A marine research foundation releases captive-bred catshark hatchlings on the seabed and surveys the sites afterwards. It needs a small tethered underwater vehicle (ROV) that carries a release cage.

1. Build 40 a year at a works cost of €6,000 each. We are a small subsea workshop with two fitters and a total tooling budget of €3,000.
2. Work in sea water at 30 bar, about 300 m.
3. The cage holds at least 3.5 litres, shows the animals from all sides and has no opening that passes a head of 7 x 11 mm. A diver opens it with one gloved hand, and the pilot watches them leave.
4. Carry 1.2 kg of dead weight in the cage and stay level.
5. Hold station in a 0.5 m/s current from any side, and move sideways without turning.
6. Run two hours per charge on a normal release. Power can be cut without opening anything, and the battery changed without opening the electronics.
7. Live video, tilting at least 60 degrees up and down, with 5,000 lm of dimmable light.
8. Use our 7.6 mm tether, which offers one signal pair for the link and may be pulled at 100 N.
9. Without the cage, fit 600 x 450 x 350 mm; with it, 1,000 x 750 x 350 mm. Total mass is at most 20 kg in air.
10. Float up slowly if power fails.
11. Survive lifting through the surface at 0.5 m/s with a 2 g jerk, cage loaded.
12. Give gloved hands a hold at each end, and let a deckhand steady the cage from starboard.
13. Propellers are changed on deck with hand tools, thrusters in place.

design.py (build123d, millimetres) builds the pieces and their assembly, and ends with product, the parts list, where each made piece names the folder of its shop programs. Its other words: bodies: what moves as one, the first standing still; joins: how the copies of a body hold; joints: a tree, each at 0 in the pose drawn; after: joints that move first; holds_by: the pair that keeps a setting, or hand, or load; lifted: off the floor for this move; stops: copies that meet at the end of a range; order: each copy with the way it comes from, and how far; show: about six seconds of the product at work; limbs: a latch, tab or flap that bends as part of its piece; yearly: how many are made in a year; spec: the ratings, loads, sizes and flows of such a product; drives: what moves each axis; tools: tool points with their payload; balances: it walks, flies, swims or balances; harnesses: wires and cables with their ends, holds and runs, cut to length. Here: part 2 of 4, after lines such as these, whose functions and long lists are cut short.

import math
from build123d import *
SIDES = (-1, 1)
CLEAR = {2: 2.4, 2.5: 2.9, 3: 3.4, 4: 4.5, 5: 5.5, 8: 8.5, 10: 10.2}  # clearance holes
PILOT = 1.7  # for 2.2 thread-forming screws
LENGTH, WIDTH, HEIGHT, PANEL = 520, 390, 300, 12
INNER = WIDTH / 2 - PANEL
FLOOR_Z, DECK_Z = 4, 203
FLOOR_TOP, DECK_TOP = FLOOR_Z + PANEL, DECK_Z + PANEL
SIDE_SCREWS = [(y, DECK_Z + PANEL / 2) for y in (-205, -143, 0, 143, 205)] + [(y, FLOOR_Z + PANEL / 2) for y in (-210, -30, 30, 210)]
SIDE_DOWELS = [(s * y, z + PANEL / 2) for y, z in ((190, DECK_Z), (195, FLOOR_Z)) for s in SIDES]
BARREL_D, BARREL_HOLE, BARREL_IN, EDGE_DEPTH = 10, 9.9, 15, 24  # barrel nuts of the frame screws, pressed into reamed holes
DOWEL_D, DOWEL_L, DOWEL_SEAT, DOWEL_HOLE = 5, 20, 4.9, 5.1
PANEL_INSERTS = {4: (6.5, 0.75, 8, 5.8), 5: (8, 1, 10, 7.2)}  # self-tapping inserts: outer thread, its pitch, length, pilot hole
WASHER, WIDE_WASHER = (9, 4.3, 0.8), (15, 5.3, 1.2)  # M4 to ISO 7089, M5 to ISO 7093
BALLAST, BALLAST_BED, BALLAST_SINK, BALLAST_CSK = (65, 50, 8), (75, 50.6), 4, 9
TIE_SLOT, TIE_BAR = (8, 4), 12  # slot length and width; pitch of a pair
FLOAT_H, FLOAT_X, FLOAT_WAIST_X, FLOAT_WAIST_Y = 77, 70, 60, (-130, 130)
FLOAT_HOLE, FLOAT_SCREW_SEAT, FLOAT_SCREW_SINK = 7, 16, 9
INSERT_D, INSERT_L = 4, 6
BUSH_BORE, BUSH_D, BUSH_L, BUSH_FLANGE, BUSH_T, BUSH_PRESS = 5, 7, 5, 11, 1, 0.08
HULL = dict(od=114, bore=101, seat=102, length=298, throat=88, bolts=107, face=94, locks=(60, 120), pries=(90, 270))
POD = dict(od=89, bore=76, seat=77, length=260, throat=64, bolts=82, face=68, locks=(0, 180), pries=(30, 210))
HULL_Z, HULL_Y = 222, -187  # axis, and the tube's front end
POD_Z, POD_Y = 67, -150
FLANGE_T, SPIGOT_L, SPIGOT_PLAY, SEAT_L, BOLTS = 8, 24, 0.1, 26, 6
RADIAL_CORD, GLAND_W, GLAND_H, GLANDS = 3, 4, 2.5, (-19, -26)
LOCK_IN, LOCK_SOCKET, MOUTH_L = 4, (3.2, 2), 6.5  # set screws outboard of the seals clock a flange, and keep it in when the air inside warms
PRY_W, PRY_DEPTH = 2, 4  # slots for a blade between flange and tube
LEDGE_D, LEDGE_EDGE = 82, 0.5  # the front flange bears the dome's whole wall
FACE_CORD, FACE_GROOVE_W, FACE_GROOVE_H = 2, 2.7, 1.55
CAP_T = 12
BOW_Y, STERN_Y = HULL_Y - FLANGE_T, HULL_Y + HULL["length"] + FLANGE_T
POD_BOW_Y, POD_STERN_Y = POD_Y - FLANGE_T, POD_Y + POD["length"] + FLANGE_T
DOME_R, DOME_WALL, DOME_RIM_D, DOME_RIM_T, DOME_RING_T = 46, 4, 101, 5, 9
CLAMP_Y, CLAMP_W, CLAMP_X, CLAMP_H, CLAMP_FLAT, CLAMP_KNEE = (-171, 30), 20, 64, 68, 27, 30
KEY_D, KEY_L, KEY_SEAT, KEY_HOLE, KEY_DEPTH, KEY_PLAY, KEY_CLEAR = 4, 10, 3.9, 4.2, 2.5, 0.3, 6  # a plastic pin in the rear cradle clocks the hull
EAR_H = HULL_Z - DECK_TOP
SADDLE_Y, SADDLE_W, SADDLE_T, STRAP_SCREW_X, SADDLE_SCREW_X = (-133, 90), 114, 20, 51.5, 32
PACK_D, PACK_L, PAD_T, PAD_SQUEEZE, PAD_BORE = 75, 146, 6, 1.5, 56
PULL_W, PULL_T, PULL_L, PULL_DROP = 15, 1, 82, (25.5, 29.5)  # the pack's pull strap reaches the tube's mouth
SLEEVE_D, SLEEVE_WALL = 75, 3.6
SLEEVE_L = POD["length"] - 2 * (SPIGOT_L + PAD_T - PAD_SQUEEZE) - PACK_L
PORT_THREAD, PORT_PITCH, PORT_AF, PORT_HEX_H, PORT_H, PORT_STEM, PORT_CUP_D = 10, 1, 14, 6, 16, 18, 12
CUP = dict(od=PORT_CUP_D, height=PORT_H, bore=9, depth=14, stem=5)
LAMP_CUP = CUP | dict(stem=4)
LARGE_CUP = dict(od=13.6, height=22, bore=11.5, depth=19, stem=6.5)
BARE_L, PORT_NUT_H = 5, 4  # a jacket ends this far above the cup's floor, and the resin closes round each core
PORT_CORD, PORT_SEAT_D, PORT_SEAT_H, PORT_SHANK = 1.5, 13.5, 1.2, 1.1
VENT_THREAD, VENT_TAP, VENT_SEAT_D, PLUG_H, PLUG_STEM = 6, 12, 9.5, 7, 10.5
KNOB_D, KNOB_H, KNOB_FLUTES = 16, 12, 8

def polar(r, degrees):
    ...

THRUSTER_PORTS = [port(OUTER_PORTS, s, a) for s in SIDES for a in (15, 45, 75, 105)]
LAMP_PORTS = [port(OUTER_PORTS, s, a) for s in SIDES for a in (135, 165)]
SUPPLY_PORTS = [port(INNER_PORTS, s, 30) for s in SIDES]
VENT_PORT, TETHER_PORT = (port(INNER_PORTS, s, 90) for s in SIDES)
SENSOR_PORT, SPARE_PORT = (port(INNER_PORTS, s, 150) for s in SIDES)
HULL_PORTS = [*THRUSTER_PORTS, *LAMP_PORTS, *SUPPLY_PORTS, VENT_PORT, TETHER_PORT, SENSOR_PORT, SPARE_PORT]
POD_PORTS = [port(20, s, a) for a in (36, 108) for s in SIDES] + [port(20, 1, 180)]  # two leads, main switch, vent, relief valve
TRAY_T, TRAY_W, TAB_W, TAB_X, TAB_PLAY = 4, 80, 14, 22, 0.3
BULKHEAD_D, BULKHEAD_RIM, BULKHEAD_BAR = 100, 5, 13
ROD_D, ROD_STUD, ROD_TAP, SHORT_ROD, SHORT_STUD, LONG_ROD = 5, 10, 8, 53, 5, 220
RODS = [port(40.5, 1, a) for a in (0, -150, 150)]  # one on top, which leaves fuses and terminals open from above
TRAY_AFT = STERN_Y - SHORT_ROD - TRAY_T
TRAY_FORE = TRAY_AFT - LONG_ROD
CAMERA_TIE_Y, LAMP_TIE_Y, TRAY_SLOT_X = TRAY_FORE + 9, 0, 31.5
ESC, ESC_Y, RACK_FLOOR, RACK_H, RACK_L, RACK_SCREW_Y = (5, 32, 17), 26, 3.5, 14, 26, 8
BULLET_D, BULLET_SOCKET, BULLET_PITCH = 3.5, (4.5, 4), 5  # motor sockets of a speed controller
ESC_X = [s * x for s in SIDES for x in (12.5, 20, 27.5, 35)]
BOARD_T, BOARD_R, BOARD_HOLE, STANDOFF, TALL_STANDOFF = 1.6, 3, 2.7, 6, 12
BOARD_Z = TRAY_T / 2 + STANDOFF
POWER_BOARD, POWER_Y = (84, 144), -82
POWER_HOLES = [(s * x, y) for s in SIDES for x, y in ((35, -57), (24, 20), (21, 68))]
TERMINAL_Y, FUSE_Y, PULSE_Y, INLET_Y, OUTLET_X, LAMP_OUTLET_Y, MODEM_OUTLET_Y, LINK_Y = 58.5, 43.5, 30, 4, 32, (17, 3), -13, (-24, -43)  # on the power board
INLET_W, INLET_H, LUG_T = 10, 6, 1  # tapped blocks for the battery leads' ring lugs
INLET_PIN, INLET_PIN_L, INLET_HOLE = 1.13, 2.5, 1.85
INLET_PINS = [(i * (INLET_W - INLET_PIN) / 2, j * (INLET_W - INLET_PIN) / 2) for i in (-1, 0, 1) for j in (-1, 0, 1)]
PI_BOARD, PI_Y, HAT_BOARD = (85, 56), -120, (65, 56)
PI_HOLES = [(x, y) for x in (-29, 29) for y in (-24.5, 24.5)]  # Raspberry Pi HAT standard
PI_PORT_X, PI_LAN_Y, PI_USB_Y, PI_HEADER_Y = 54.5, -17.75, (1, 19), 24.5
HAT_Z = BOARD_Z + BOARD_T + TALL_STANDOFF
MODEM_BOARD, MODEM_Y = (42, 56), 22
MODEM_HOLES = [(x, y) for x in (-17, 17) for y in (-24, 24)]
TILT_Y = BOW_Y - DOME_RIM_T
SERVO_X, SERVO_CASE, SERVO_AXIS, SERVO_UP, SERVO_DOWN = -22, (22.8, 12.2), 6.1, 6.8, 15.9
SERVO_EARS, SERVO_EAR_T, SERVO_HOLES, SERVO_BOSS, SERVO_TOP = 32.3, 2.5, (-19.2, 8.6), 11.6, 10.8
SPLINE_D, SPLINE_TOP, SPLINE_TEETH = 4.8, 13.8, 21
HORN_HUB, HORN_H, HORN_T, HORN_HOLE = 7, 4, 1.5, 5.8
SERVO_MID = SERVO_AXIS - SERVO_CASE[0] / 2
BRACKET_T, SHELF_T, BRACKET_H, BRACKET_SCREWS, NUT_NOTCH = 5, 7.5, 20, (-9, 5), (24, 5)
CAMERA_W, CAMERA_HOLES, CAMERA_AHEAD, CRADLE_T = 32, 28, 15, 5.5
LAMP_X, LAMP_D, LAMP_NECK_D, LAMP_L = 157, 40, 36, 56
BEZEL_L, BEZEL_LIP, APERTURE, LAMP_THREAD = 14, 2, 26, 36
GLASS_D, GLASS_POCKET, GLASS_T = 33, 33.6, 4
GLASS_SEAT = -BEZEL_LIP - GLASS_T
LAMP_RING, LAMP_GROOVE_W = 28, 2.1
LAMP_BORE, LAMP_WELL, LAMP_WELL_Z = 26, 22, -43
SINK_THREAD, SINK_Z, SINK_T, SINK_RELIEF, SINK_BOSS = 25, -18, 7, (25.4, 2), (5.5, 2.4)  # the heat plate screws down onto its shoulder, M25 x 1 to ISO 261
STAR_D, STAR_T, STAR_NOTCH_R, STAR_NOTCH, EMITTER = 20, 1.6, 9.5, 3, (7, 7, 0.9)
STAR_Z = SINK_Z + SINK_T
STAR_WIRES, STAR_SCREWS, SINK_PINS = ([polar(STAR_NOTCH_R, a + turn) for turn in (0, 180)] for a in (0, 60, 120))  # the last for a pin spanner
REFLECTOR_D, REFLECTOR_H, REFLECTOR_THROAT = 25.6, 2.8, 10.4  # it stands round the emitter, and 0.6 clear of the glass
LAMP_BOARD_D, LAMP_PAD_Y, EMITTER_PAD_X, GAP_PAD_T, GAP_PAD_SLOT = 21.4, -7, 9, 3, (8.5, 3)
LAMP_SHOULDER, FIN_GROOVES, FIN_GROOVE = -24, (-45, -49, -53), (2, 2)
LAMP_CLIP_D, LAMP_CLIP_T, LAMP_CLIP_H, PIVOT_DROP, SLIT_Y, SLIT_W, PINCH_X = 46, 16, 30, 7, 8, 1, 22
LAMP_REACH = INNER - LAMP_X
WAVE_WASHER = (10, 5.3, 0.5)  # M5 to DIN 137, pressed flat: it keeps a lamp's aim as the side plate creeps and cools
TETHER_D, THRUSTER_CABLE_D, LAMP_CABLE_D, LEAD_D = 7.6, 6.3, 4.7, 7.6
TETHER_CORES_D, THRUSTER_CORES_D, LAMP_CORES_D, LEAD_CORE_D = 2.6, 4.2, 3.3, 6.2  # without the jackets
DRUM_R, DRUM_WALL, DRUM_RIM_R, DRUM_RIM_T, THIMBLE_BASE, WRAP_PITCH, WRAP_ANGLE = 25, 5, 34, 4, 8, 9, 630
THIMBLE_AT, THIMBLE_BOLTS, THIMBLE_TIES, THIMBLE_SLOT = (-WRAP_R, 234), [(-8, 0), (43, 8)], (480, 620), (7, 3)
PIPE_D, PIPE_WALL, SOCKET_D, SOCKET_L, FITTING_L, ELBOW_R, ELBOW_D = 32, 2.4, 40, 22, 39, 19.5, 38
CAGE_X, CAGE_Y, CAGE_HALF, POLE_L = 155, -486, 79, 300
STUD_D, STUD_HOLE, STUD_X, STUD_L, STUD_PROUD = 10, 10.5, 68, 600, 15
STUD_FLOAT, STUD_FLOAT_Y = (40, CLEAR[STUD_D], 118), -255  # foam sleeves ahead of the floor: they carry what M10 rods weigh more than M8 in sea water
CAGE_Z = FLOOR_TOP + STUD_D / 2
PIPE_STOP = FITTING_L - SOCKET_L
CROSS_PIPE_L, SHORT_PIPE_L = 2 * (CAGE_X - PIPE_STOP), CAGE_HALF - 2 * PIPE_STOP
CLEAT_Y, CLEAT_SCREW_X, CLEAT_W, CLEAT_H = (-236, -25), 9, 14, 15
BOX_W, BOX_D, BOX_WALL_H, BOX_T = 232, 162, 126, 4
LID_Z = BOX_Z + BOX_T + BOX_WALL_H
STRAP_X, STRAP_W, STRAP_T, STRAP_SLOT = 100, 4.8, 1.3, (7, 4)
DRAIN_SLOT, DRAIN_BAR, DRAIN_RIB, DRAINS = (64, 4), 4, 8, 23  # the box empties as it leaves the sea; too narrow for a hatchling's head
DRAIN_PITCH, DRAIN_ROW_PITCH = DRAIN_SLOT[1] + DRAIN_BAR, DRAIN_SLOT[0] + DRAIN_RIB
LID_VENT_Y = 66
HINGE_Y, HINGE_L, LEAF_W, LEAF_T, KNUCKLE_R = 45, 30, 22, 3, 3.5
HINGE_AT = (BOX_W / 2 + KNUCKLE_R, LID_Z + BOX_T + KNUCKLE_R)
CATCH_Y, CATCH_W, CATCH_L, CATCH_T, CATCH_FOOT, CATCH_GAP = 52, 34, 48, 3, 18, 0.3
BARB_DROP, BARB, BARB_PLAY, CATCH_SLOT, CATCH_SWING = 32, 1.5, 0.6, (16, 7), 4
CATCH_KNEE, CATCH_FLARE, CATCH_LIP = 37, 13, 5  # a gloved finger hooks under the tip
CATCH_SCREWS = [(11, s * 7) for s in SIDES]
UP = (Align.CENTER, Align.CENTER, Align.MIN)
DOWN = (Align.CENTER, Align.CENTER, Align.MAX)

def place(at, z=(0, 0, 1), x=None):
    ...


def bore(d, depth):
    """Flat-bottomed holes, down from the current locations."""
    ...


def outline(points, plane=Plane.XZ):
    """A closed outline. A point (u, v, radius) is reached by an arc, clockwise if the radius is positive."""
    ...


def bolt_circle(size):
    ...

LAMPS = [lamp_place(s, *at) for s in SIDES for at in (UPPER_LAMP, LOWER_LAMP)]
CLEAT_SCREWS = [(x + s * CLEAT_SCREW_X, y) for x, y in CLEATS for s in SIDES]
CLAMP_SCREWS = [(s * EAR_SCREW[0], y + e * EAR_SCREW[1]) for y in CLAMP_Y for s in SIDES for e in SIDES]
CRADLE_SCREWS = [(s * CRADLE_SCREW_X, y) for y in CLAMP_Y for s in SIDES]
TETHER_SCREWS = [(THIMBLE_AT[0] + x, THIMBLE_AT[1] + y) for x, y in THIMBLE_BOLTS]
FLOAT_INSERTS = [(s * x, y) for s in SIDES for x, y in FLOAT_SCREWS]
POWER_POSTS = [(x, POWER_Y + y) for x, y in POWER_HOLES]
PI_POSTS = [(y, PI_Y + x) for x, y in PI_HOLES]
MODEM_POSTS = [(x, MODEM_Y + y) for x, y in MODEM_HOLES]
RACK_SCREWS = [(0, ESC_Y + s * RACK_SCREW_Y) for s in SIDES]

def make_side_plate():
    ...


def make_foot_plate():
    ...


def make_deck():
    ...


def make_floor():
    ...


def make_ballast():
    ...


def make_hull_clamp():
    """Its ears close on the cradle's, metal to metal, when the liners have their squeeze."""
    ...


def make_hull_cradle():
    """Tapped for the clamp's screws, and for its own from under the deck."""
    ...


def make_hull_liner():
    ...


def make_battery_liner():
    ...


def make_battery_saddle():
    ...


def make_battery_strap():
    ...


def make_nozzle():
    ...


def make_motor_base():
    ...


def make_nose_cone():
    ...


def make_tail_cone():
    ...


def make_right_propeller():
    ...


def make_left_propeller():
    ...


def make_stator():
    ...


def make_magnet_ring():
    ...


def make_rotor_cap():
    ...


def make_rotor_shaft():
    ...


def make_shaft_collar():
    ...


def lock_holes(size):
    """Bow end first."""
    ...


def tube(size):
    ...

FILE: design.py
KEY_SOCKET = place((0, -HULL["od"] / 2, CLAMP_Y[1] - HULL_Y - HULL["length"] / 2), (0, -1, 0))


def make_hull_tube():
    with BuildPart() as body:
        add(tube(HULL))
        with Locations(KEY_SOCKET):
            bore(KEY_HOLE, KEY_DEPTH)
    return body.part


def make_battery_tube():
    return tube(POD)


def flange_profile(size):
    r, end = (size["seat"] - SPIGOT_PLAY) / 2, -FLANGE_T - SPIGOT_L
    return [(r - 0.7, end), (r, end + 2), (r, -FLANGE_T), (size["od"] / 2, -FLANGE_T), (size["od"] / 2, 0)]


def throat_profile(size, ledge=0):
    """From the spigot's end to the seal face."""
    r, end = size["throat"] / 2, -FLANGE_T - SPIGOT_L
    return [(r, end), (r, -FLANGE_T), (ledge / 2, -FLANGE_T), (ledge / 2, -LEDGE_EDGE), (ledge / 2 + LEDGE_EDGE, 0)] if ledge else [(r, end), (r, 0)]


def lock_sockets(size):
    return [Rot(0, 0, a) * place((size["seat"] / 2, 0, -FLANGE_T - LOCK_IN), (1, 0, 0)) for a in size["locks"]]


def flange(size, ledge=0):
    with BuildPart() as body:
        revolve(outline([*flange_profile(size), *reversed(throat_profile(size, ledge))]), Axis.Z)
        with BuildSketch(Plane.XZ):  # grooves for ISO 3601 O-rings
            with Locations(*[(size["seat"] / 2, z) for z in GLANDS]):
                Rectangle(2 * GLAND_H, GLAND_W)
            with Locations(((size["face"] + FACE_CORD) / 2, 0)):
                Rectangle(FACE_GROOVE_W, 2 * FACE_GROOVE_H)
        revolve(axis=Axis.Z, mode=Mode.SUBTRACT)
        with Locations(*bolt_circle(size)):
            bore(3, FLANGE_T)
        with Locations(*lock_sockets(size)):
            bore(*LOCK_SOCKET)
        with Locations(*[Rot(0, 0, a) * Pos(size["od"] / 2, 0, -FLANGE_T) for a in size["pries"]]):
            Box(2 * PRY_DEPTH, size["od"], PRY_W, align=UP, mode=Mode.SUBTRACT)
    return body.part


def make_dome_flange():
    return flange(HULL, LEDGE_D)


def make_hull_flange():
    return flange(HULL)


def make_battery_flange():
    return flange(POD)


def cap_profile(size):
    return [(size["od"] / 2 - 0.6, CAP_T), (size["od"] / 2, CAP_T - 0.6), (size["od"] / 2, 0)]


CAP_TAP = 6  # for the tray's rods


def end_cap(size, ports=(), rods=()):
    with BuildPart() as cap:
        revolve(outline([(0, CAP_T), *cap_profile(size), (0, 0)]), Axis.Z)
        with Locations(*bolt_circle(size)):
            Hole(CLEAR[3] / 2)
        for x, y in ports:
            with Locations((x, y, CAP_T)):
                CounterBoreHole(CLEAR[PORT_THREAD] / 2, PORT_SEAT_D / 2, PORT_SEAT_H)
        for x, y in rods:
            with Locations((x, y, CAP_TAP)):
                bore(3, CAP_TAP)
    return cap.part


def make_hull_cap():
    return end_cap(HULL, HULL_PORTS, RODS)


def make_battery_front_cap():
    return end_cap(POD)


def make_battery_rear_cap():
    return end_cap(POD, POD_PORTS)


def make_dome():
    inside = DOME_R - DOME_WALL
    with BuildPart() as dome:
        revolve(outline([(inside, -DOME_RIM_T), (DOME_RIM_D / 2, -DOME_RIM_T), (DOME_RIM_D / 2, 0), (DOME_R, 0), (0, DOME_R, -DOME_R), (0, inside), (inside, 0, inside)]), Axis.Z)
    return dome.part


def dome_ring_profiles():
    """Outside from the front face back; inside from the back face forward."""
    r, rebate, eye = HULL["od"] / 2, DOME_RIM_D / 2 + 0.2, DOME_R + 0.5
    return [(r - 0.6, DOME_RING_T), (r, DOME_RING_T - 0.6), (r, 0)], [(rebate, 0), (rebate, DOME_RIM_T), (eye, DOME_RIM_T), (eye, DOME_RING_T)]


def make_dome_ring():
    outside, inside = dome_ring_profiles()
    with BuildPart() as ring:
        revolve(outline([*outside, *inside]), Axis.Z)
        with Locations(*bolt_circle(HULL)):
            Hole(CLEAR[3] / 2)
    return ring.part


def stem_profile(d, length, pitch, shank=0):
    """A thread from its tip up to the shoulder at z = 0, with its relief. A plain shank backs an O-ring."""
    r, root = d / 2, d / 2 - 0.7 * pitch
    return [(root, -length), (r, 0.7 * pitch - length), (r, -2 * pitch - shank), (root, -2 * pitch - shank), (root, -shank), *([(r, -shank), (r, 0)] if shank else [])]


def cup_profile(cup=CUP):
    r = cup["od"] / 2
    return [(r - 0.4, cup["height"]), (r, cup["height"] - 0.4), (r, PORT_HEX_H)]


def port_body(*bores, cup=CUP):
    """The hexagon bolt that penetrators, vents and blanks are drilled from; bores are (diameter, depth) from its top."""
    with BuildPart() as body:
        revolve(outline([(0, -PORT_STEM), *stem_profile(PORT_THREAD, PORT_STEM, PORT_PITCH, PORT_SHANK), *reversed(cup_profile(cup)), (0, cup["height"])]), Axis.Z)
        with BuildSketch():
            RegularPolygon(PORT_AF / 2, 6, major_radius=False)
        extrude(amount=PORT_HEX_H)
        for d, depth in bores:
            with Locations((0, 0, cup["height"])):
                bore(d, depth)
    return body.part


def potted_port(cup):
    return port_body((cup["bore"], cup["depth"]), (cup["stem"], cup["height"] + PORT_STEM), cup=cup)


def make_penetrator():
    return potted_port(CUP)


def make_lamp_penetrator():
    return potted_port(LAMP_CUP)


def make_large_penetrator():  # for the tether and the battery leads
    return potted_port(LARGE_CUP)


def make_blank():
    return port_body()


def make_vent():
    return port_body((VENT_SEAT_D, PORT_SEAT_H), (VENT_THREAD, VENT_TAP), (VENT_THREAD - 1, PORT_H + PORT_STEM))


def make_vent_plug():
    with BuildPart() as plug:
        revolve(outline([(0, -PLUG_STEM), *stem_profile(VENT_THREAD, PLUG_STEM, 1, PORT_SHANK), (PORT_CUP_D / 2, 0), (PORT_CUP_D / 2, PLUG_H), (0, PLUG_H)]), Axis.Z)
    return plug.part


def make_port_nut():
    with BuildPart() as body:
        with BuildSketch():
            RegularPolygon(PORT_AF / 2, 6, major_radius=False)
        extrude(amount=PORT_NUT_H)
        Hole(PORT_THREAD / 2)
    return body.part


def make_depth_sensor():
    return port_body((3, 2))


def make_relief_valve():  # its sprung poppet lets the gas of a failing cell out
    with BuildPart() as valve:
        add(port_body())
        bore(CUP["stem"], PORT_STEM)
        with Locations(*[Rot(0, 0, a) * place((PORT_CUP_D / 2, 0, (PORT_HEX_H + PORT_H) / 2), (1, 0, 0)) for a in range(45, 360, 90)]):
            bore(3, 2)
    return valve.part


def make_main_switch():
    with BuildPart() as switch:
        add(port_body())
        with BuildSketch(Plane.XY.offset(PORT_H)):
            Circle(KNOB_D / 2)
            with PolarLocations(KNOB_D / 2 + 1, KNOB_FLUTES):
                Circle(2, mode=Mode.SUBTRACT)
        extrude(amount=KNOB_H)
    return switch.part


def ring_of(d, hole, height):
    with BuildPart() as ring:
        Cylinder(d / 2, height, align=UP)
        Hole(hole / 2)
    return ring.part


def potting(cup, jacket, cores):
    """A water block: the resin fills cup and stem, and buries the jacket's end."""
    floor = cup["height"] - cup["depth"]
    with BuildPart() as plug:
        outside = [(cup["stem"] / 2, -PORT_STEM), (cup["stem"] / 2, floor), (cup["bore"] / 2, floor), (cup["bore"] / 2, cup["height"])]
        revolve(outline([*outside, (jacket / 2, cup["height"]), (jacket / 2, floor + BARE_L), (cores / 2, floor + BARE_L), (cores / 2, -PORT_STEM)]), Axis.Z)
    return plug.part


def make_battery_pad():
    return ring_of(POD["bore"], PAD_BORE, PAD_T)


def make_battery_sleeve():
    return ring_of(SLEEVE_D, SLEEVE_D - 2 * SLEEVE_WALL, SLEEVE_L)


def make_battery():
    with BuildPart() as pack:
        Cylinder(PACK_D / 2, PACK_L, align=UP)
        fillet(pack.edges().filter_by(GeomType.CIRCLE), 2)
        root, tail = PULL_DROP
        strap = [(-root, PACK_L), (-root, PACK_L + 2 * PAD_T), (-tail, PACK_L + 4 * PAD_T), (-tail, PACK_L + PULL_L)]
        extrude(outline([*strap, *[(up - PULL_T, z) for up, z in reversed(strap)]], Plane.YZ), PULL_W / 2, both=True)
    return pack.part


# ---------------------------------------------------------------- electronics


def make_tray():
    with BuildPart() as tray:
        with BuildSketch():
            with Locations((0, (TRAY_FORE + TRAY_AFT) / 2)):
                Rectangle(TRAY_W, LONG_ROD)
                with GridLocations(2 * TAB_X, 0, 2, 1):
                    Rectangle(TAB_W, LONG_ROD + 2 * TRAY_T - 1)
            with Locations((sum(BRACKET_SCREWS) / 2, TRAY_FORE)):
                Rectangle(*NUT_NOTCH, align=(Align.CENTER, Align.MIN), mode=Mode.SUBTRACT)
            with Locations((TRAY_SLOT_X, CAMERA_TIE_Y), *[(s * TRAY_SLOT_X, LAMP_TIE_Y) for s in SIDES]):
                SlotOverall(*TIE_SLOT, rotation=90, mode=Mode.SUBTRACT)
        extrude(amount=TRAY_T)
        with Locations(*POWER_POSTS, *PI_POSTS, *MODEM_POSTS):
            Hole(CLEAR[2.5] / 2)
        with Locations(*RACK_SCREWS):
            Hole(CLEAR[3] / 2)
    return tray.part


def bulkhead(screws=()):
    with BuildPart() as disc:
        with BuildSketch() as sketch:
            Circle(BULKHEAD_D / 2)
            Circle(BULKHEAD_D / 2 - BULKHEAD_RIM, mode=Mode.SUBTRACT)
            Rectangle(BULKHEAD_D - BULKHEAD_RIM, BULKHEAD_BAR)
            with Locations(*RODS):
                Circle(6)
            with Locations(*RODS):
                Circle(CLEAR[3] / 2, mode=Mode.SUBTRACT)
            with GridLocations(2 * TAB_X, 0, 2, 1):
                Rectangle(TAB_W + TAB_PLAY, TRAY_T + TAB_PLAY, mode=Mode.SUBTRACT)
        extrude(amount=TRAY_T)
        for x in screws:
            with Locations((x, 0)):
                Hole(CLEAR[3] / 2)
    return disc.part


def make_rear_bulkhead():
    return bulkhead()


def make_front_bulkhead():
    return bulkhead(BRACKET_SCREWS)


def tray_rod(length, stud):
    with BuildPart() as rod:
        revolve(outline([(0, -stud), *stem_profile(3, stud, 0.5), (ROD_D / 2, 0), (ROD_D / 2, length), (0, length)]), Axis.Z)
        with Locations((0, 0, length)):
            bore(3, ROD_TAP)
    return rod.part


def make_short_rod():
    return tray_rod(SHORT_ROD, SHORT_STUD)


def make_long_rod():
    return tray_rod(LONG_ROD, ROD_STUD)


def make_controller_rack():
    with BuildPart() as rack:
        Box(TRAY_W, RACK_L, RACK_H, align=UP)
        with Locations(*[(x, 0, RACK_FLOOR) for x in ESC_X]):
            Box(ESC[0] + 0.6, RACK_L, RACK_H, align=UP, mode=Mode.SUBTRACT)
        with Locations((0, 0, RACK_FLOOR)):  # seat of the screws
            Box(16, RACK_L, RACK_H, align=UP, mode=Mode.SUBTRACT)
        with GridLocations(0, 2 * RACK_SCREW_Y, 1, 2):
            Hole(CLEAR[3] / 2)
    return rack.part


def make_speed_controller():
    with BuildPart() as unit:
        Box(*ESC)
        fillet(unit.edges().filter_by(Axis.Y), 1.5)
        d, length = BULLET_SOCKET
        with Locations(*[place((0, ESC[1] / 2 + length, k * BULLET_PITCH), (0, 1, 0)) for k in (-1, 0, 1)]):
            Cylinder(d / 2, length, align=DOWN)
            bore(BULLET_D, 2 * length)
    return unit.part


def make_inlet_terminal():
    with BuildPart() as block:
        with Locations((0, 0, INLET_H)):
            Box(INLET_W, INLET_W, INLET_H, align=DOWN)
            bore(4, INLET_H - 0.5)
        with Locations(*INLET_PINS):
            Box(INLET_PIN, INLET_PIN, INLET_PIN_L, align=DOWN)
    return block.part


def bare_board(size, holes):
    with BuildPart() as board:
        with BuildSketch():
            RectangleRounded(*size, BOARD_R)
        extrude(amount=BOARD_T)
        with Locations(*holes):
            Hole(BOARD_HOLE / 2)
    return board.part


def make_power_board():
    with BuildPart() as board:
        add(bare_board(POWER_BOARD, POWER_HOLES))
        with Locations(*[(x, INLET_Y) for x, _ in SUPPLY_PORTS]):
            with Locations(*INLET_PINS):
                Hole(INLET_HOLE / 2)
    return board.part


def make_autopilot_board():
    return bare_board(HAT_BOARD, PI_HOLES)


def make_computer():
    with BuildPart() as unit:
        with BuildSketch():
            with Locations(((PI_BOARD[0] - HAT_BOARD[0]) / 2, 0)):
                RectangleRounded(*PI_BOARD, BOARD_R)
        extrude(amount=BOARD_T)
        with Locations(*PI_HOLES):
            Hole(BOARD_HOLE / 2)
        mouth = (Align.MAX, Align.CENTER, Align.MIN)
        with Locations((PI_PORT_X, PI_LAN_Y, BOARD_T)):
            Box(21, 16, 13.5, align=mouth)
        with Locations(*[(PI_PORT_X, y, BOARD_T) for y in PI_USB_Y]):
            Box(17, 14.5, 16, align=mouth)
        for at, size in (((0, PI_HEADER_Y), (50.8, 5, 3.4)), ((-5, 3), (14, 14, 1.2)), ((-0.5, -23), (15, 11, 6)), ((12.5, -16.5), (4, 22, 5.5))):  # header, processor, HDMI, camera port
            with Locations((*at, BOARD_T)):
                Box(*size, align=UP)
    return unit.part


MODEM_TERMINAL_X, MODEM_LAN_X = 6, -7


def make_tether_modem():
    with BuildPart() as unit:
        add(bare_board(MODEM_BOARD, MODEM_HOLES))
        with Locations((0, 0, BOARD_T)):
            Box(30, 30, 6, align=UP)  # power-line module
            with Locations(*[(-MODEM_TERMINAL_X, s * (MODEM_BOARD[1] / 2 - 3.5)) for s in SIDES]):
                Box(8, 7, 8.5, align=UP)
            with Locations((-MODEM_LAN_X, 2.5 - MODEM_BOARD[1] / 2)):
                Box(8.5, 5, 4.4, align=UP)
    return unit.part


PROBE, PROBE_Z = (12, 5, 3), -47


def make_leak_probe():
    with BuildPart() as probe:
        Box(*PROBE, align=UP)
    return probe.part


def make_servo_bracket():
    """In the servo's coordinates: its ears lie on z = 0, and the bulkhead is toward -x."""
    wall = TILT_Y - TRAY_FORE + TRAY_T
    reach = BRACKET_SCREWS[1] - SERVO_X + 5
    with BuildPart() as bracket:
        tip = SERVO_HOLES[1] + 3.5
        extrude(outline([(wall, -SHELF_T), (tip, -SHELF_T), (tip, 0), (wall + BRACKET_T + 6, 0), (wall + BRACKET_T, 6), (wall + BRACKET_T, reach), (wall, reach)]), BRACKET_H / 2, both=True)
        with Locations((SERVO_MID, 0)):
            Box(SERVO_CASE[0] + 0.5, SERVO_CASE[1] + 0.5, SHELF_T, align=DOWN, mode=Mode.SUBTRACT)
        with Locations(*[(x, 0) for x in SERVO_HOLES]):
            bore(PILOT, SHELF_T)
        with Locations(*[place((wall, 0, x - SERVO_X), (-1, 0, 0)) for x in BRACKET_SCREWS]):
            bore(CLEAR[3], BRACKET_T)
    return bracket.part


def make_servo_case():
    with BuildPart() as case:
        with BuildSketch(Plane.XY.offset(-SERVO_DOWN)):
            with Locations((SERVO_MID, 0)):
                RectangleRounded(*SERVO_CASE, 0.6)
        extrude(amount=SERVO_UP + SERVO_DOWN)
        with BuildSketch():
            with Locations((SERVO_MID, 0)):
                RectangleRounded(SERVO_EARS, SERVO_CASE[1], 1)
        extrude(amount=SERVO_EAR_T)
        with Locations(*[(x, 0) for x in SERVO_HOLES]):
            Hole(CLEAR[2] / 2)
        with Locations((0, 0, SERVO_TOP)):
            Cylinder(SERVO_BOSS / 2, SERVO_TOP - SERVO_UP, align=DOWN)
            bore(SPLINE_D + 0.1, 2)
    return case.part


def make_servo_output():
    with BuildPart() as output:
        with Locations((0, 0, SPLINE_TOP)):
            Cylinder(SPLINE_D / 2, SPLINE_TOP - SERVO_TOP + 2, align=DOWN)
            with PolarLocations(SPLINE_D / 2, SPLINE_TEETH):
                Box(0.5, 0.3, 2.6, align=DOWN, mode=Mode.SUBTRACT)
            bore(2, 4)
    return output.part


def make_servo_horn():
    with BuildPart() as horn:
        with BuildSketch(Plane.XY.offset(SPLINE_TOP)):
            with Locations((HORN_HOLE / 2, 0)):
                SlotCenterToCenter(HORN_HOLE, 5)
        extrude(amount=HORN_T)
        with Locations((0, 0, SPLINE_TOP + HORN_T)):
            Cylinder(HORN_HUB / 2, HORN_H, align=DOWN)
        with Locations((0, 0, SPLINE_TOP)):
            bore(SPLINE_D, HORN_H)
            with PolarLocations(SPLINE_D / 2, SPLINE_TEETH):
                Box(0.4, 0.26, HORN_H - HORN_T, align=DOWN)
        with Locations((0, 0, SPLINE_TOP), (HORN_HOLE, 0, SPLINE_TOP)):
            Hole(2.2 / 2)
    return horn.part


HORN_FACE = SERVO_X + SPLINE_TOP + HORN_T


def make_camera_cradle():
    """About the dome's centre: x is the tilt axis, z the line of sight."""
    with BuildPart() as cradle:
        with BuildSketch(Plane.XY.offset(CAMERA_AHEAD)):
            RectangleRounded(CAMERA_W + 2, CAMERA_W + 2, 3)
            with Locations((CAMERA_W / 2 - 2, 0)):  # room for the camera's plug
                RectangleRounded(CAMERA_W, 18, 3, mode=Mode.SUBTRACT)
        extrude(amount=-CRADLE_T)
        with BuildSketch(Plane.YZ.offset(HORN_FACE)):
            Circle(5.5)
            Rectangle(11, CAMERA_AHEAD - 1, align=(Align.CENTER, Align.MIN))
        extrude(amount=CRADLE_T)
        for ahead, d in ((0, CLEAR[2]), (HORN_HOLE, PILOT)):
            with Locations(place((HORN_FACE, 0, ahead), (-1, 0, 0))):
                bore(d, CRADLE_T)
        with Locations((0, 0, CAMERA_AHEAD)):
            with GridLocations(CAMERA_HOLES, CAMERA_HOLES, 2, 2):
                bore(PILOT, CRADLE_T)
    return cradle.part


CAMERA_SOCKET = (6, 12, 5)


def make_camera():
    with BuildPart() as camera:
        Box(CAMERA_W, CAMERA_W, BOARD_T, align=UP)
        with GridLocations(CAMERA_HOLES, CAMERA_HOLES, 2, 2):
            Hole(CLEAR[2] / 2)
        Box(17, 17, 6, align=UP)
        revolve(outline([(0, 0), (7, 0), (7, 13), (6, 13), (6, 17), (8.5, 17), (8.5, 23), (7, 23), (6, 22), (0, 23.5, -13)]), Axis.Z)
        with Locations((CAMERA_SOCKET[0] / 2, 0)):
            Box(*CAMERA_SOCKET, align=DOWN)
    return camera.part


# ---------------------------------------------------------------- lamp


def lamp_profiles():
    """The front end outside and inside, from the glass's seat back; the rear end outside, from the back face forward."""
    front = [(r, -BEZEL_L - 0.5 - z) for r, z in stem_profile(LAMP_THREAD, BEZEL_L + 0.5 + GLASS_SEAT, 1)] + [(LAMP_D / 2, -BEZEL_L - 0.5), (LAMP_D / 2, LAMP_SHOULDER)]
    inside = [(LAMP_BORE / 2, GLASS_SEAT), (LAMP_BORE / 2, STAR_Z), (SINK_THREAD / 2, STAR_Z), (SINK_THREAD / 2, SINK_Z), (LAMP_WELL / 2, SINK_Z), (LAMP_WELL / 2, LAMP_WELL_Z)]
    rear = [(LAMP_NECK_D / 2 - 1, -LAMP_L), (LAMP_NECK_D / 2, 1 - LAMP_L), (LAMP_NECK_D / 2, LAMP_SHOULDER)]
    return front, inside, rear


def make_lamp_body():
    front, inside, rear = lamp_profiles()
    with BuildPart() as body:
        revolve(outline([*front, *reversed(rear), (PORT_THREAD / 2, -LAMP_L), (PORT_THREAD / 2, LAMP_WELL_Z), *reversed(inside)]), Axis.Z)
        with BuildSketch(Plane.XZ):
            with Locations(*[(LAMP_NECK_D / 2, z) for z in FIN_GROOVES]):
                Rectangle(2 * FIN_GROOVE[1], FIN_GROOVE[0], align=(Align.CENTER, Align.MIN))
            with Locations(((LAMP_RING + PORT_CORD) / 2, GLASS_SEAT)):
                Rectangle(LAMP_GROOVE_W, 2 * PORT_SEAT_H)
            with Locations((0, SINK_Z)):
                Rectangle(SINK_RELIEF[0] / 2, SINK_RELIEF[1], align=Align.MIN)
        revolve(axis=Axis.Z, mode=Mode.SUBTRACT)
        with Locations((0, 0, PORT_SEAT_H - LAMP_L)):
            bore(PORT_SEAT_D, PORT_SEAT_H)
    return body.part


def bezel_profile():
    return [(LAMP_D / 2 - 1.5, 0), (LAMP_D / 2, -1.5), (LAMP_D / 2, -BEZEL_L)]


BEZEL_RELIEF = (LAMP_THREAD + 0.4, 2)  # diameter and width


def make_lamp_bezel():
    relief, pocket = BEZEL_RELIEF[0] / 2, GLASS_POCKET / 2
    with BuildPart() as bezel:
        inside = [(LAMP_THREAD / 2, -BEZEL_L), (LAMP_THREAD / 2, GLASS_SEAT), (relief, GLASS_SEAT), (relief, GLASS_SEAT + BEZEL_RELIEF[1]), (pocket, GLASS_SEAT + BEZEL_RELIEF[1]),
                  (pocket, -BEZEL_LIP), (APERTURE / 2, -BEZEL_LIP), (APERTURE / 2, -1), (APERTURE / 2 + 1, 0)]
        revolve(outline([*bezel_profile(), *inside]), Axis.Z)
    return bezel.part


def make_lamp_glass():
    with BuildPart() as glass:
        Cylinder(GLASS_D / 2, GLASS_T, align=UP)
        chamfer(glass.edges().filter_by(GeomType.CIRCLE), 0.4)
    return glass.part


def make_reflector():
    r, throat = REFLECTOR_D / 2, REFLECTOR_THROAT / 2
    with BuildPart() as reflector:
        revolve(outline([(throat, 0), (throat + 1.4, 0), (throat + 3, 1.5), (r, REFLECTOR_H - 0.7), (r, REFLECTOR_H), (throat + 2.7, 2.2), (throat, 0.3)]), Axis.Z)
    return reflector.part

def make_led_star():
    with BuildPart() as star:
        with BuildSketch():
            Circle(STAR_D / 2)
            with PolarLocations(STAR_NOTCH_R, 6):
                Circle(STAR_NOTCH / 2, mode=Mode.SUBTRACT)
        extrude(amount=STAR_T)
        with Locations((0, 0, STAR_T)):
            Box(*EMITTER, align=UP)
    return star.part


def make_lamp_board():
    return ring_of(LAMP_BOARD_D, BOARD_HOLE, BOARD_T)


def heat_plate_profiles():
    """From the star's face back over the thread; from the driver's boss out to the thread."""
    r, (boss, height) = SINK_THREAD / 2, SINK_BOSS
    return [(r - 0.7, SINK_T), (r, SINK_T - 0.7)], [(boss / 2, -height), (boss / 2, 0), (r - 0.7, 0), (r, 0.7)]


def make_heat_plate():
    """Heat paste under the star and in the thread: the emitter's 8 W reach the body through metal alone. The boss sets the squeeze of the driver's pad."""
    front, back = heat_plate_profiles()
    with BuildPart() as plate:
        revolve(outline([(0, SINK_T), *front, *reversed(back), (0, -SINK_BOSS[1])]), Axis.Z)
        with Locations(*STAR_WIRES, *SINK_PINS):
            Hole(STAR_NOTCH / 2)
        with Locations(*STAR_SCREWS):
            Hole(2.5 / 2)
        with Locations(DRIVER_SEAT):
            bore(2.5, DRIVER_TAP)
    return plate.part


DRIVER_SEAT, DRIVER_TAP = place((0, 0, -SINK_BOSS[1]), (0, 0, -1), (-1, 0, 0)), 5


def make_thermal_pad():
    """Cools the driver, and brings the plate's heat to its thermistor; the solder joints lie in slot and notches."""
    with BuildPart() as pad:
        with BuildSketch():
            Circle(LAMP_BOARD_D / 2)
            Circle(SINK_BOSS[0] / 2 + 0.25, mode=Mode.SUBTRACT)
            with Locations((0, LAMP_PAD_Y)):
                SlotOverall(*GAP_PAD_SLOT, mode=Mode.SUBTRACT)
            with Locations(*STAR_WIRES):
                Circle(STAR_NOTCH / 2 + 0.5, mode=Mode.SUBTRACT)
        extrude(amount=GAP_PAD_T)
    return pad.part


PIVOT_HOLE, PINCH_HOLE = place((LAMP_REACH, -PIVOT_DROP, 0), (1, 0, 0)), place((PINCH_X, LAMP_CLIP_H / 2, 0), (0, 1, 0))
PIVOT_TAP, PINCH_TAP = 12, 13


def lamp_bracket_outline(blend=3.5):
    with BuildSketch() as sketch:
        Circle(LAMP_CLIP_D / 2)
        Rectangle(LAMP_REACH, LAMP_CLIP_H, align=(Align.MIN, Align.CENTER))
        fillet(sketch.vertices().filter_by(lambda v: 0 < v.X < LAMP_REACH), blend)
        Circle(LAMP_NECK_D / 2, mode=Mode.SUBTRACT)
    return sketch.sketch


def make_lamp_bracket():
    with BuildPart() as bracket:
        extrude(lamp_bracket_outline(), LAMP_CLIP_T / 2, both=True)
        with Locations((0, SLIT_Y)):
            Box(LAMP_REACH, SLIT_W, LAMP_CLIP_T, align=(Align.MIN, Align.CENTER, Align.CENTER), mode=Mode.SUBTRACT)
        with Locations(PIVOT_HOLE):
            bore(5, PIVOT_TAP)
        with Locations(PINCH_HOLE):
            bore(CLEAR[3], LAMP_CLIP_H / 2 - SLIT_Y)
            bore(3, PINCH_TAP)
    return bracket.part


# ---------------------------------------------------------------- cage

PIPE_BORE = PIPE_D - 2 * PIPE_WALL
SOCKET_BORE = PIPE_D + 0.1
CORE_D = 26  # passes the least bore of EN 1452, 26.2
CORE_SAG = (PIPE_BORE - CORE_D) / 2 - 0.1  # it is glued lying on one wall, and foaming polyurethane glue fills the rest


def make_cross_pipe():
    with BuildPart() as pipe:
        Cylinder(PIPE_D / 2, CROSS_PIPE_L)
        Hole(PIPE_BORE / 2)
        with Locations(*[place((0, 0, s * STUD_X), (0, 1, 0)) for s in SIDES]):
            Hole(STUD_HOLE / 2)
    return pipe.part


def make_pipe_core():  # floats the cage, and bears the rods' nuts
    with BuildPart() as core:
        Cylinder(CORE_D / 2, CROSS_PIPE_L)
        with Locations(*[place((0, 0, s * STUD_X), (0, 1, 0)) for s in SIDES]):
            Hole(STUD_HOLE / 2)
    return core.part


def make_side_core():  # floats the cage, and the root of its pole
    with BuildPart() as core:
        Cylinder(CORE_D / 2, 2 * (CAGE_HALF - PIPE_STOP))
    return core.part


def make_short_pipe():
    return ring_of(PIPE_D, PIPE_BORE, SHORT_PIPE_L)


def make_pole():
    return ring_of(PIPE_D, PIPE_BORE, POLE_L)


def make_rod_float():
    return ring_of(*STUD_FLOAT)


def sockets(*ways):
    return [place(Vector(way) * FITTING_L, way) for way in ways]


def make_elbow():
    with BuildPart() as elbow:
        with BuildSketch(Plane.YZ.offset(ELBOW_R)):
            Circle(ELBOW_D / 2)
            Circle(PIPE_BORE / 2, mode=Mode.SUBTRACT)
        revolve(axis=Axis((ELBOW_R, ELBOW_R, 0), (0, 0, -1)), revolution_arc=90)
        with Locations(*sockets((1, 0, 0), (0, 1, 0))):
            Cylinder(SOCKET_D / 2, SOCKET_L + 2, align=DOWN)
            bore(SOCKET_BORE, SOCKET_L)
            bore(PIPE_BORE - 1, SOCKET_L + 2)
    return elbow.part


def make_tee():
    with BuildPart() as tee:
        Cylinder(SOCKET_D / 2, 2 * FITTING_L, rotation=(90, 0, 180))
        with Locations(*sockets((1, 0, 0))):
            Cylinder(SOCKET_D / 2 - 0.25, FITTING_L, align=DOWN)
            bore(PIPE_BORE - 1, FITTING_L)
        Cylinder(PIPE_BORE / 2, 2 * FITTING_L, rotation=(90, 0, 180), mode=Mode.SUBTRACT)
        with Locations(*sockets((1, 0, 0), (0, 1, 0), (0, -1, 0))):
            bore(SOCKET_BORE, SOCKET_L)
    return tee.part


CLEAT_GAP = 1  # left under the cleat, so that its screws squeeze the rod


def make_rod_cleat():
    r, foot = STUD_D / 2, CLEAT_GAP - STUD_D / 2
    with BuildPart() as cleat:
        with BuildSketch(Plane.XY.offset(foot)):
            SlotCenterToCenter(2 * CLEAT_SCREW_X, CLEAT_W)
        extrude(amount=CLEAT_H - CLEAT_GAP)
        fillet(cleat.edges().group_by(Axis.Z)[-1], 2)
        extrude(outline([(r + 0.3, foot), (r, 0), (-r, 0, -r), (-r - 0.3, foot)]), CLEAT_W, both=True, mode=Mode.SUBTRACT)
        with GridLocations(2 * CLEAT_SCREW_X, 0, 2, 1):
            Hole(CLEAR[4] / 2)
    return cleat.part


def make_box_floor():
    with BuildPart() as panel:
        with BuildSketch():
            Rectangle(BOX_W, BOX_D)
            with GridLocations(2 * STRAP_X, 2 * CAGE_HALF - PIPE_D - STRAP_SLOT[1], 2, 2):
                Rectangle(*STRAP_SLOT, mode=Mode.SUBTRACT)
            with GridLocations(DRAIN_PITCH, DRAIN_ROW_PITCH, DRAINS, 2):  # the bars span from pipe to pipe
                SlotOverall(*DRAIN_SLOT, rotation=90, mode=Mode.SUBTRACT)
        extrude(amount=BOX_T)
    return panel.part


def make_box_wall():
    with BuildPart() as panel:
        with BuildSketch():
            Rectangle(BOX_W, BOX_WALL_H, align=(Align.CENTER, Align.MIN))
            with GridLocations(2 * STRAP_X, 0, 2, 1):
                Rectangle(STRAP_SLOT[0], 2 * STRAP_SLOT[1], mode=Mode.SUBTRACT)
        extrude(amount=BOX_T)
    return panel.part


def box_end(slot):
    with BuildPart() as panel:
        with BuildSketch():
            Rectangle(BOX_D - 2 * BOX_T, BOX_WALL_H, align=(Align.CENTER, Align.MIN))
            if slot:
                with Locations((CATCH_Y, BOX_WALL_H + BOX_T - BARB_DROP + BARB_PLAY)):
                    Rectangle(*CATCH_SLOT, align=(Align.CENTER, Align.MAX), mode=Mode.SUBTRACT)
        extrude(amount=BOX_T)
    return panel.part


def make_hinge_wall():
    return box_end(False)


def make_catch_wall():
    return box_end(True)


def make_box_lid():
    with BuildPart() as panel:
        with BuildSketch():
            RectangleRounded(BOX_W, BOX_D, 2)
            with GridLocations(DRAIN_ROW_PITCH, 2 * LID_VENT_Y, 2, 2):  # air out as the box floods, and in as it drains
                SlotOverall(*DRAIN_SLOT, mode=Mode.SUBTRACT)
            with Locations(*[(x - BOX_W / 2, y + CATCH_Y) for x, y in CATCH_SCREWS]):
                Circle(CLEAR[3] / 2, mode=Mode.SUBTRACT)
        extrude(amount=BOX_T)
    return panel.part


def make_lid_catch():
    """About the lid's upper left edge."""
    inner, outer = -CATCH_GAP, -CATCH_GAP - CATCH_T
    with BuildPart() as catch:
        tip, bend = inner - CATCH_FLARE, CATCH_LIP - CATCH_L
        hook = [(outer, 2 - CATCH_KNEE), (tip - CATCH_T, bend + 2), (tip - CATCH_T, -CATCH_L), (tip, -CATCH_L), (tip, bend), (inner, -CATCH_KNEE)]
        arm = [(CATCH_FOOT, 0), (CATCH_FOOT, CATCH_T), (inner, CATCH_T), (outer, 0, -CATCH_T), *hook, (inner, 0)]
        extrude(outline(arm), CATCH_W / 2, both=True)
        extrude(outline([(inner, -BARB_DROP), (BARB, -BARB_DROP), (BARB, -BARB_DROP - 1), (inner, -CATCH_KNEE)]), CATCH_SLOT[0] / 2 - 1, both=True)
        with Locations(*CATCH_SCREWS):
            Hole(CLEAR[3] / 2)
    return catch.part


def make_hinge_wall_leaf():
    """About the hinge's pin, which lies along y."""
    with BuildPart() as leaf:
        with BuildSketch(Plane.XZ):
            Circle(KNUCKLE_R)
            with Locations((-KNUCKLE_R, 0)):
                Rectangle(LEAF_T, LEAF_W + KNUCKLE_R, align=(Align.MIN, Align.MAX))
        extrude(amount=HINGE_L / 2, both=True)
        with Locations((0, 0, -KNUCKLE_R - 0.2)):
            Box(3 * KNUCKLE_R, HINGE_L / 3 + 0.2, LEAF_W, align=UP, mode=Mode.SUBTRACT)
        Cylinder(1, HINGE_L, rotation=(90, 0, 0))
    return leaf.part


def make_hinge_lid_leaf():
    with BuildPart() as leaf:
        with BuildSketch(Plane.XZ):
            Circle(KNUCKLE_R)
            with Locations((0, -KNUCKLE_R)):
                Rectangle(LEAF_W, LEAF_T, align=(Align.MAX, Align.MIN))
            Circle(1.05, mode=Mode.SUBTRACT)
        extrude(amount=HINGE_L / 6, both=True)
        with Locations((-KNUCKLE_R - 0.5, 0, -KNUCKLE_R)):
            Box(LEAF_W, HINGE_L, LEAF_T, align=(Align.MAX, Align.CENTER, Align.MIN))
    return leaf.part


def make_box_tie():
    """About the pipe's axis; the box lies toward +y."""
    r, top, edge = PIPE_D / 2, PIPE_D / 2 + BOX_T, CAGE_HALF - BOX_D / 2
    with BuildPart() as tie:
        with BuildSketch(Plane.YZ):
            for t, mode in ((STRAP_T, Mode.ADD), (0, Mode.SUBTRACT)):
                add(outline([(r + t, 0), (r + t, top + t), (edge - t / 2, top + t), polar(r + t, 133), (0, -r - t, -r - t), (r + t, -0.1, -r - t)], Plane.XY), mode=mode)
        extrude(amount=STRAP_W / 2, both=True)
        with Locations(Rot(43, 0, 0) * Pos(0, 4, r + 0.3)):
            Box(7.9, 8, 5.6, align=UP)
    return tie.part


# ---------------------------------------------------------------- standard parts

CAP_HEADS = {2: (3.8, 1.5), 2.5: (4.5, 2), 3: (5.5, 2.5), 4: (7, 3), 5: (8.5, 4)}  # ISO 4762: head, key
BUTTON_KEYS = {2.5: 1.5, 3: 2, 4: 2.5, 5: 3}  # ISO 7380, ISO 10642


def screw(d, length, head, key, point=0.12):
    """A shank down from z = 0, the head's half section, and a socket."""
    top = head[-1][1]
    with BuildPart() as body:
        tip = [(0, -length), (max(d / 2 - point * d, 0.2), -length), (d / 2, point * d - length)]
        revolve(outline([*tip, *head, (0, top)]), Axis.Z)
        with BuildSketch(Plane.XY.offset(top)):
            RegularPolygon(key / 2, 6, major_radius=False)
        extrude(amount=-0.4 * d, mode=Mode.SUBTRACT)
    return body.part


def cap_screw(d, length):
    r, key = CAP_HEADS[d][0] / 2, CAP_HEADS[d][1]
    return screw(d, length, [(d / 2, 0), (r, 0), (r, 0.9 * d), (r - 0.1 * d, d)], key)


def button_screw(d, length):
    return screw(d, length, [(d / 2, 0), (0.95 * d, 0), (0.95 * d, 0.08 * d), (0.42 * d, 0.55 * d, -d)], BUTTON_KEYS[d])


def sunk_screw(d, length):
    return screw(d, length, [(d / 2, -0.62 * d), (1.12 * d, 0)], BUTTON_KEYS[d])


def sunk_tapping_screw(d, length):
    return screw(d, length, [(d / 2, -d / 2), (d, 0)], 0.7 * d, 1.2)


def tapping_screw(d, length):
    return screw(d, length, [(d / 2, 0), (0.95 * d, 0), (0.95 * d, 0.5 * d), (0.64 * d, 0.83 * d)], 0.8 * d, 0.8)


def set_screw(d, length):
    return screw(d, length, [(d / 2, 0)], d / 2)


def hex_nut(d, across, height, collar=0):
    with BuildPart() as nut:
        with BuildSketch():
            RegularPolygon(across / 2, 6, major_radius=False)
        extrude(amount=height)
        if collar:
            with Locations((0, 0, height)):
                Cone(0.47 * across, 0.4 * across, collar, align=UP)
        Hole(d / 2)
    return nut.part


def o_ring(hole, cord):
    with BuildPart() as ring:
        Torus((hole + cord) / 2, cord / 2)
    return ring.part


def standoff(length):
    with BuildPart() as post:
        with BuildSketch():
            RegularPolygon(5 / 2, 6, major_radius=False)
        extrude(amount=length)
        Cylinder(2.5 / 2, 6, align=DOWN)
        with Locations((0, 0, length)):
            bore(2.5, 5)
    return post.part


def make_bush():
    with BuildPart() as bush:
        Cylinder(BUSH_FLANGE / 2, BUSH_T, align=UP)
        Cylinder((BUSH_D + BUSH_PRESS) / 2, BUSH_L - BUSH_T, align=DOWN)
        chamfer(bush.edges().sort_by(Axis.Z)[0], 0.3)
        Hole(BUSH_BORE / 2)
    return bush.part


def make_insert():
    with BuildPart() as insert:
        Cylinder(INSERT_D / 2, INSERT_L, align=DOWN)
        Hole(3 / 2)
    return insert.part


def panel_insert(d):
    outside, _, length, _ = PANEL_INSERTS[d]
    with BuildPart() as insert:
        Cylinder(outside / 2, length, align=DOWN)
        Hole(d / 2)
    return insert.part


def make_barrel_nut():
    with BuildPart() as barrel:
        Cylinder(BARREL_D / 2, PANEL)
        chamfer(barrel.edges().filter_by(GeomType.CIRCLE), 0.5)
        Cylinder(5 / 2, BARREL_D, rotation=(0, 90, 0), mode=Mode.SUBTRACT)
        with Locations((0, 0, PANEL / 2)):  # the slot shows which way the thread runs
            Box(BARREL_D, 1.5, 1.5, align=DOWN, mode=Mode.SUBTRACT)
    return barrel.part


def dowel(d, length):
    with BuildPart() as pin:
        Cylinder(d / 2, length, align=UP)
        chamfer(pin.edges().filter_by(GeomType.CIRCLE), d / 10)
    return pin.part


def make_cage_rod():
    with BuildPart() as rod:
        Cylinder(STUD_D / 2, STUD_L, align=DOWN)
        chamfer(rod.edges().filter_by(GeomType.CIRCLE), 0.6)
    return rod.part


# ---------------------------------------------------------------- places

FLIP = Rot(180, 0, 0)


def fore(y, z=HULL_Z, x=0):
    """z points to the bow, y up."""
    return place((x, y, z), (0, -1, 0), (1, 0, 0))


def aft(y, z=HULL_Z, x=0):
    """z points to the stern, y up."""
    return place((x, y, z), (0, 1, 0), (-1, 0, 0))


def under(x, y, z):
    return Pos(x, y, z) * FLIP


def hull_ports(*ports):
    return [aft(STERN_Y + CAP_T, HULL_Z + up, across) * Rot(0, 0, math.degrees(math.atan2(up, -across)) + 30) for across, up in ports]


POD_SOCKETS = [aft(POD_STERN_Y + CAP_T, POD_Z + up, across) for across, up in POD_PORTS]
CABLE_SOCKETS = hull_ports(*THRUSTER_PORTS)
LARGE_SOCKETS = hull_ports(*SUPPLY_PORTS) + POD_SOCKETS[:2] + hull_ports(TETHER_PORT)
LAMP_SOCKETS = hull_ports(*LAMP_PORTS) + [at * Pos(0, 0, -LAMP_L) * FLIP for at in LAMPS]
SWITCH_SOCKET, VENT_SOCKETS, RELIEF_SOCKET = POD_SOCKETS[2], hull_ports(VENT_PORT) + POD_SOCKETS[3:4], POD_SOCKETS[4]
NUTTED = CABLE_SOCKETS + LARGE_SOCKETS + VENT_SOCKETS + [RELIEF_SOCKET, SWITCH_SOCKET] + hull_ports(SENSOR_PORT, SPARE_PORT) + LAMP_SOCKETS[:4]
HULL_ENDS, POD_ENDS = [fore(BOW_Y), aft(STERN_Y)], [fore(POD_BOW_Y, POD_Z), aft(POD_STERN_Y, POD_Z)]
HULL_MIDDLE, POD_MIDDLE = aft(HULL_Y + HULL["length"] / 2), aft(POD_Y + POD["length"] / 2, POD_Z)
LOCKS = [at * hole for at, size in ((HULL_MIDDLE, HULL), (POD_MIDDLE, POD)) for hole in lock_holes(size)]
HULL_CRADLES, HULL_CLAMPS = [fore(y) * FLIP for y in CLAMP_Y], [fore(y) for y in CLAMP_Y]
THIMBLE = Pos(*THIMBLE_AT, DECK_TOP)
ON_WASHER, ON_WIDE_WASHER, ON_WAVE_WASHER = Pos(0, 0, WASHER[2]), Pos(0, 0, WIDE_WASHER[2]), Pos(0, 0, WAVE_WASHER[2])
FRAME_SEATS = [place((s * WIDTH / 2, y, z), (s, 0, 0)) for s in SIDES for y, z in SIDE_SCREWS]
FLOAT_SEATS = [Pos(x, y, DECK_TOP + FLOAT_H - FLOAT_SCREW_SINK) for x, y in FLOAT_INSERTS]
CRADLE_SEATS, CLAMP_SEATS = [under(x, y, DECK_Z) for x, y in CRADLE_SCREWS], [Pos(x, y, HULL_Z + EAR_H) for x, y in CLAMP_SCREWS]
TETHER_SEATS = [Pos(x, y, DECK_TOP + THIMBLE_BASE) for x, y in TETHER_SCREWS] + [under(x, y, DECK_Z) for x, y in TETHER_SCREWS]
CLEAT_SEATS = [under(x, y, FLOOR_Z + BALLAST_SINK) for x, y in CLEAT_SCREWS]
SADDLES, STRAPS = [fore(y, POD_Z) * FLIP for y in SADDLE_Y], [fore(y, POD_Z) for y in SADDLE_Y]
SERVO = place((SERVO_X, TILT_Y, HULL_Z), (1, 0, 0), (0, -1, 0))
PI = place((0, PI_Y, HULL_Z - BOARD_Z), (0, 0, -1), (0, 1, 0))
HAT = PI * Pos(0, 0, HAT_Z - BOARD_Z)
POSTS = [Pos(x, y, HULL_Z + TRAY_T / 2) for x, y in POWER_POSTS] + [under(x, y, HULL_Z - TRAY_T / 2) for x, y in MODEM_POSTS + PI_POSTS]
TALL_POSTS = [at * Pos(0, 0, STANDOFF + BOARD_T) for at in POSTS[-len(PI_POSTS):]]
INLETS = [Pos(x, POWER_Y + INLET_Y, HULL_Z + BOARD_Z + BOARD_T) for x, _ in SUPPLY_PORTS]
DRIVERS = [at * Pos(0, 0, SINK_Z) * DRIVER_SEAT for at in LAMPS]
ROD_SEATS = [place((s * STUD_X, CAGE_Y + e * (CAGE_HALF + PIPE_D / 2), CAGE_Z), (0, e, 0)) for e in SIDES for s in SIDES]
HINGES = [Pos(HINGE_AT[0], CAGE_Y + s * HINGE_Y, HINGE_AT[1]) for s in SIDES]
CATCH = Pos(-BOX_W / 2, CAGE_Y + CATCH_Y, LID_Z + BOX_T)
CORNERS = [(-1, -1), (1, -1), (1, 1), (-1, 1)]

if __name__ == "__main__":
    side_plate, ballast, hull_clamp, hull_liner, battery_liner = make_side_plate(), make_ballast(), make_hull_clamp(), make_hull_liner(), make_battery_liner()
    battery_saddle, battery_strap, hull_cradle = make_battery_saddle(), make_battery_strap(), make_hull_cradle()
    heat_plate, thermal_pad, pipe_core, side_core = make_heat_plate(), make_thermal_pad(), make_pipe_core(), make_side_core()
    foot_plate, led_star, inlet_terminal = make_foot_plate(), make_led_star(), make_inlet_terminal()
    nozzle, motor_base, nose_cone, tail_cone, right_propeller, left_propeller = make_nozzle(), make_motor_base(), make_nose_cone(), make_tail_cone(), make_right_propeller(), make_left_propeller()
    stator, magnet_ring, rotor_cap, rotor_shaft, shaft_collar, bush, insert = make_stator(), make_magnet_ring(), make_rotor_cap(), make_rotor_shaft(), make_shaft_collar(), make_bush(), make_insert()
    battery_flange, battery_pad, short_rod, long_rod = make_battery_flange(), make_battery_pad(), make_short_rod(), make_long_rod()
    penetrator, large_penetrator, lamp_penetrator, vent, vent_plug, port_nut = make_penetrator(), make_large_penetrator(), make_lamp_penetrator(), make_vent(), make_vent_plug(), make_port_nut()
    cable_potting, lamp_potting, lead_potting = potting(CUP, THRUSTER_CABLE_D, THRUSTER_CORES_D), potting(LAMP_CUP, LAMP_CABLE_D, LAMP_CORES_D), potting(LARGE_CUP, LEAD_D, LEAD_CORE_D)
    tether_potting = potting(LARGE_CUP, TETHER_D, TETHER_CORES_D)
    speed_controller, low_post, tall_post = make_speed_controller(), standoff(STANDOFF), standoff(TALL_STANDOFF)
    lamp_body, lamp_bezel, lamp_glass, reflector, lamp_board, lamp_bracket = make_lamp_body(), make_lamp_bezel(), make_lamp_glass(), make_reflector(), make_lamp_board(), make_lamp_bracket()
    cross_pipe, short_pipe, elbow, tee, cage_rod, rod_cleat, rod_float = make_cross_pipe(), make_short_pipe(), make_elbow(), make_tee(), make_cage_rod(), make_rod_cleat(), make_rod_float()
    box_wall, box_tie, wall_leaf, lid_leaf = make_box_wall(), make_box_tie(), make_hinge_wall_leaf(), make_hinge_lid_leaf()
    hull_seal, pod_seal = (o_ring(size["seat"] - 2 * GLAND_H, RADIAL_CORD) for size in (HULL, POD))
    hull_face_seal, pod_face_seal = (o_ring(size["face"], FACE_CORD) for size in (HULL, POD))
    port_seal, plug_seal, lamp_seal = (o_ring(d, PORT_CORD) for d in (PORT_THREAD, VENT_THREAD, LAMP_RING))
    m2x10, m25x6, m3x10, m3x12, m3x16, m3x18 = cap_screw(2, 10), cap_screw(2.5, 6), cap_screw(3, 10), cap_screw(3, 12), cap_screw(3, 16), cap_screw(3, 18)
    m4x16, m4x60, m5x80 = cap_screw(4, 16), cap_screw(4, 60), cap_screw(5, 80)
    lock_screw, m25_nut, m3_nut, catch_nut = set_screw(3, 8), hex_nut(2.5, 5, 2), hex_nut(3, 5.5, 2.4), hex_nut(3, 5.5, 2.4, 1.6)
    b3x8, b3x12, b3x16, b4x14, b4x30, b5x20, b5x35 = (button_screw(*size) for size in ((3, 8), (3, 12), (3, 16), (4, 14), (4, 30), (5, 20), (5, 35)))
    b25x6, b3x20, b4x6 = button_screw(2.5, 6), button_screw(3, 20), button_screw(4, 6)
    ballast_screw, arm_screw, long_tapper, short_tapper, collar_screw = sunk_screw(4, 16), sunk_tapping_screw(2.5, 12), tapping_screw(2.2, 9.5), tapping_screw(2.2, 6.5), set_screw(3, 4)
    washer, wide_washer, wave_washer, rod_washer = ring_of(*WASHER), ring_of(*WIDE_WASHER), ring_of(*WAVE_WASHER), ring_of(20, 10.5, 2)
    m4_nut, m5_nut, rod_nut = hex_nut(4, 7, 3.2, 1.8), hex_nut(5, 8, 4.7, 1.5), hex_nut(STUD_D, 16, 8.4, 3.2)
    barrel_nut, frame_dowel, hull_pin, ballast_insert, float_insert = make_barrel_nut(), dowel(DOWEL_D, DOWEL_L), dowel(KEY_D, KEY_L), panel_insert(4), panel_insert(5)

    assembly = Compound(children=[
        *[place((x, 0, 0), (1, 0, 0), (0, 1, 0)) * side_plate for x in (-WIDTH / 2, INNER)],  # Side plate
        Pos(0, 0, DECK_Z) * make_deck(),  # Deck-1
        Pos(0, 0, FLOOR_Z) * make_floor(),  # Floor-1
        *[place((s * (INNER - DOWEL_L / 2), y, z), (s, 0, 0)) * frame_dowel for s in SIDES for y, z in SIDE_DOWELS],  # Frame dowel
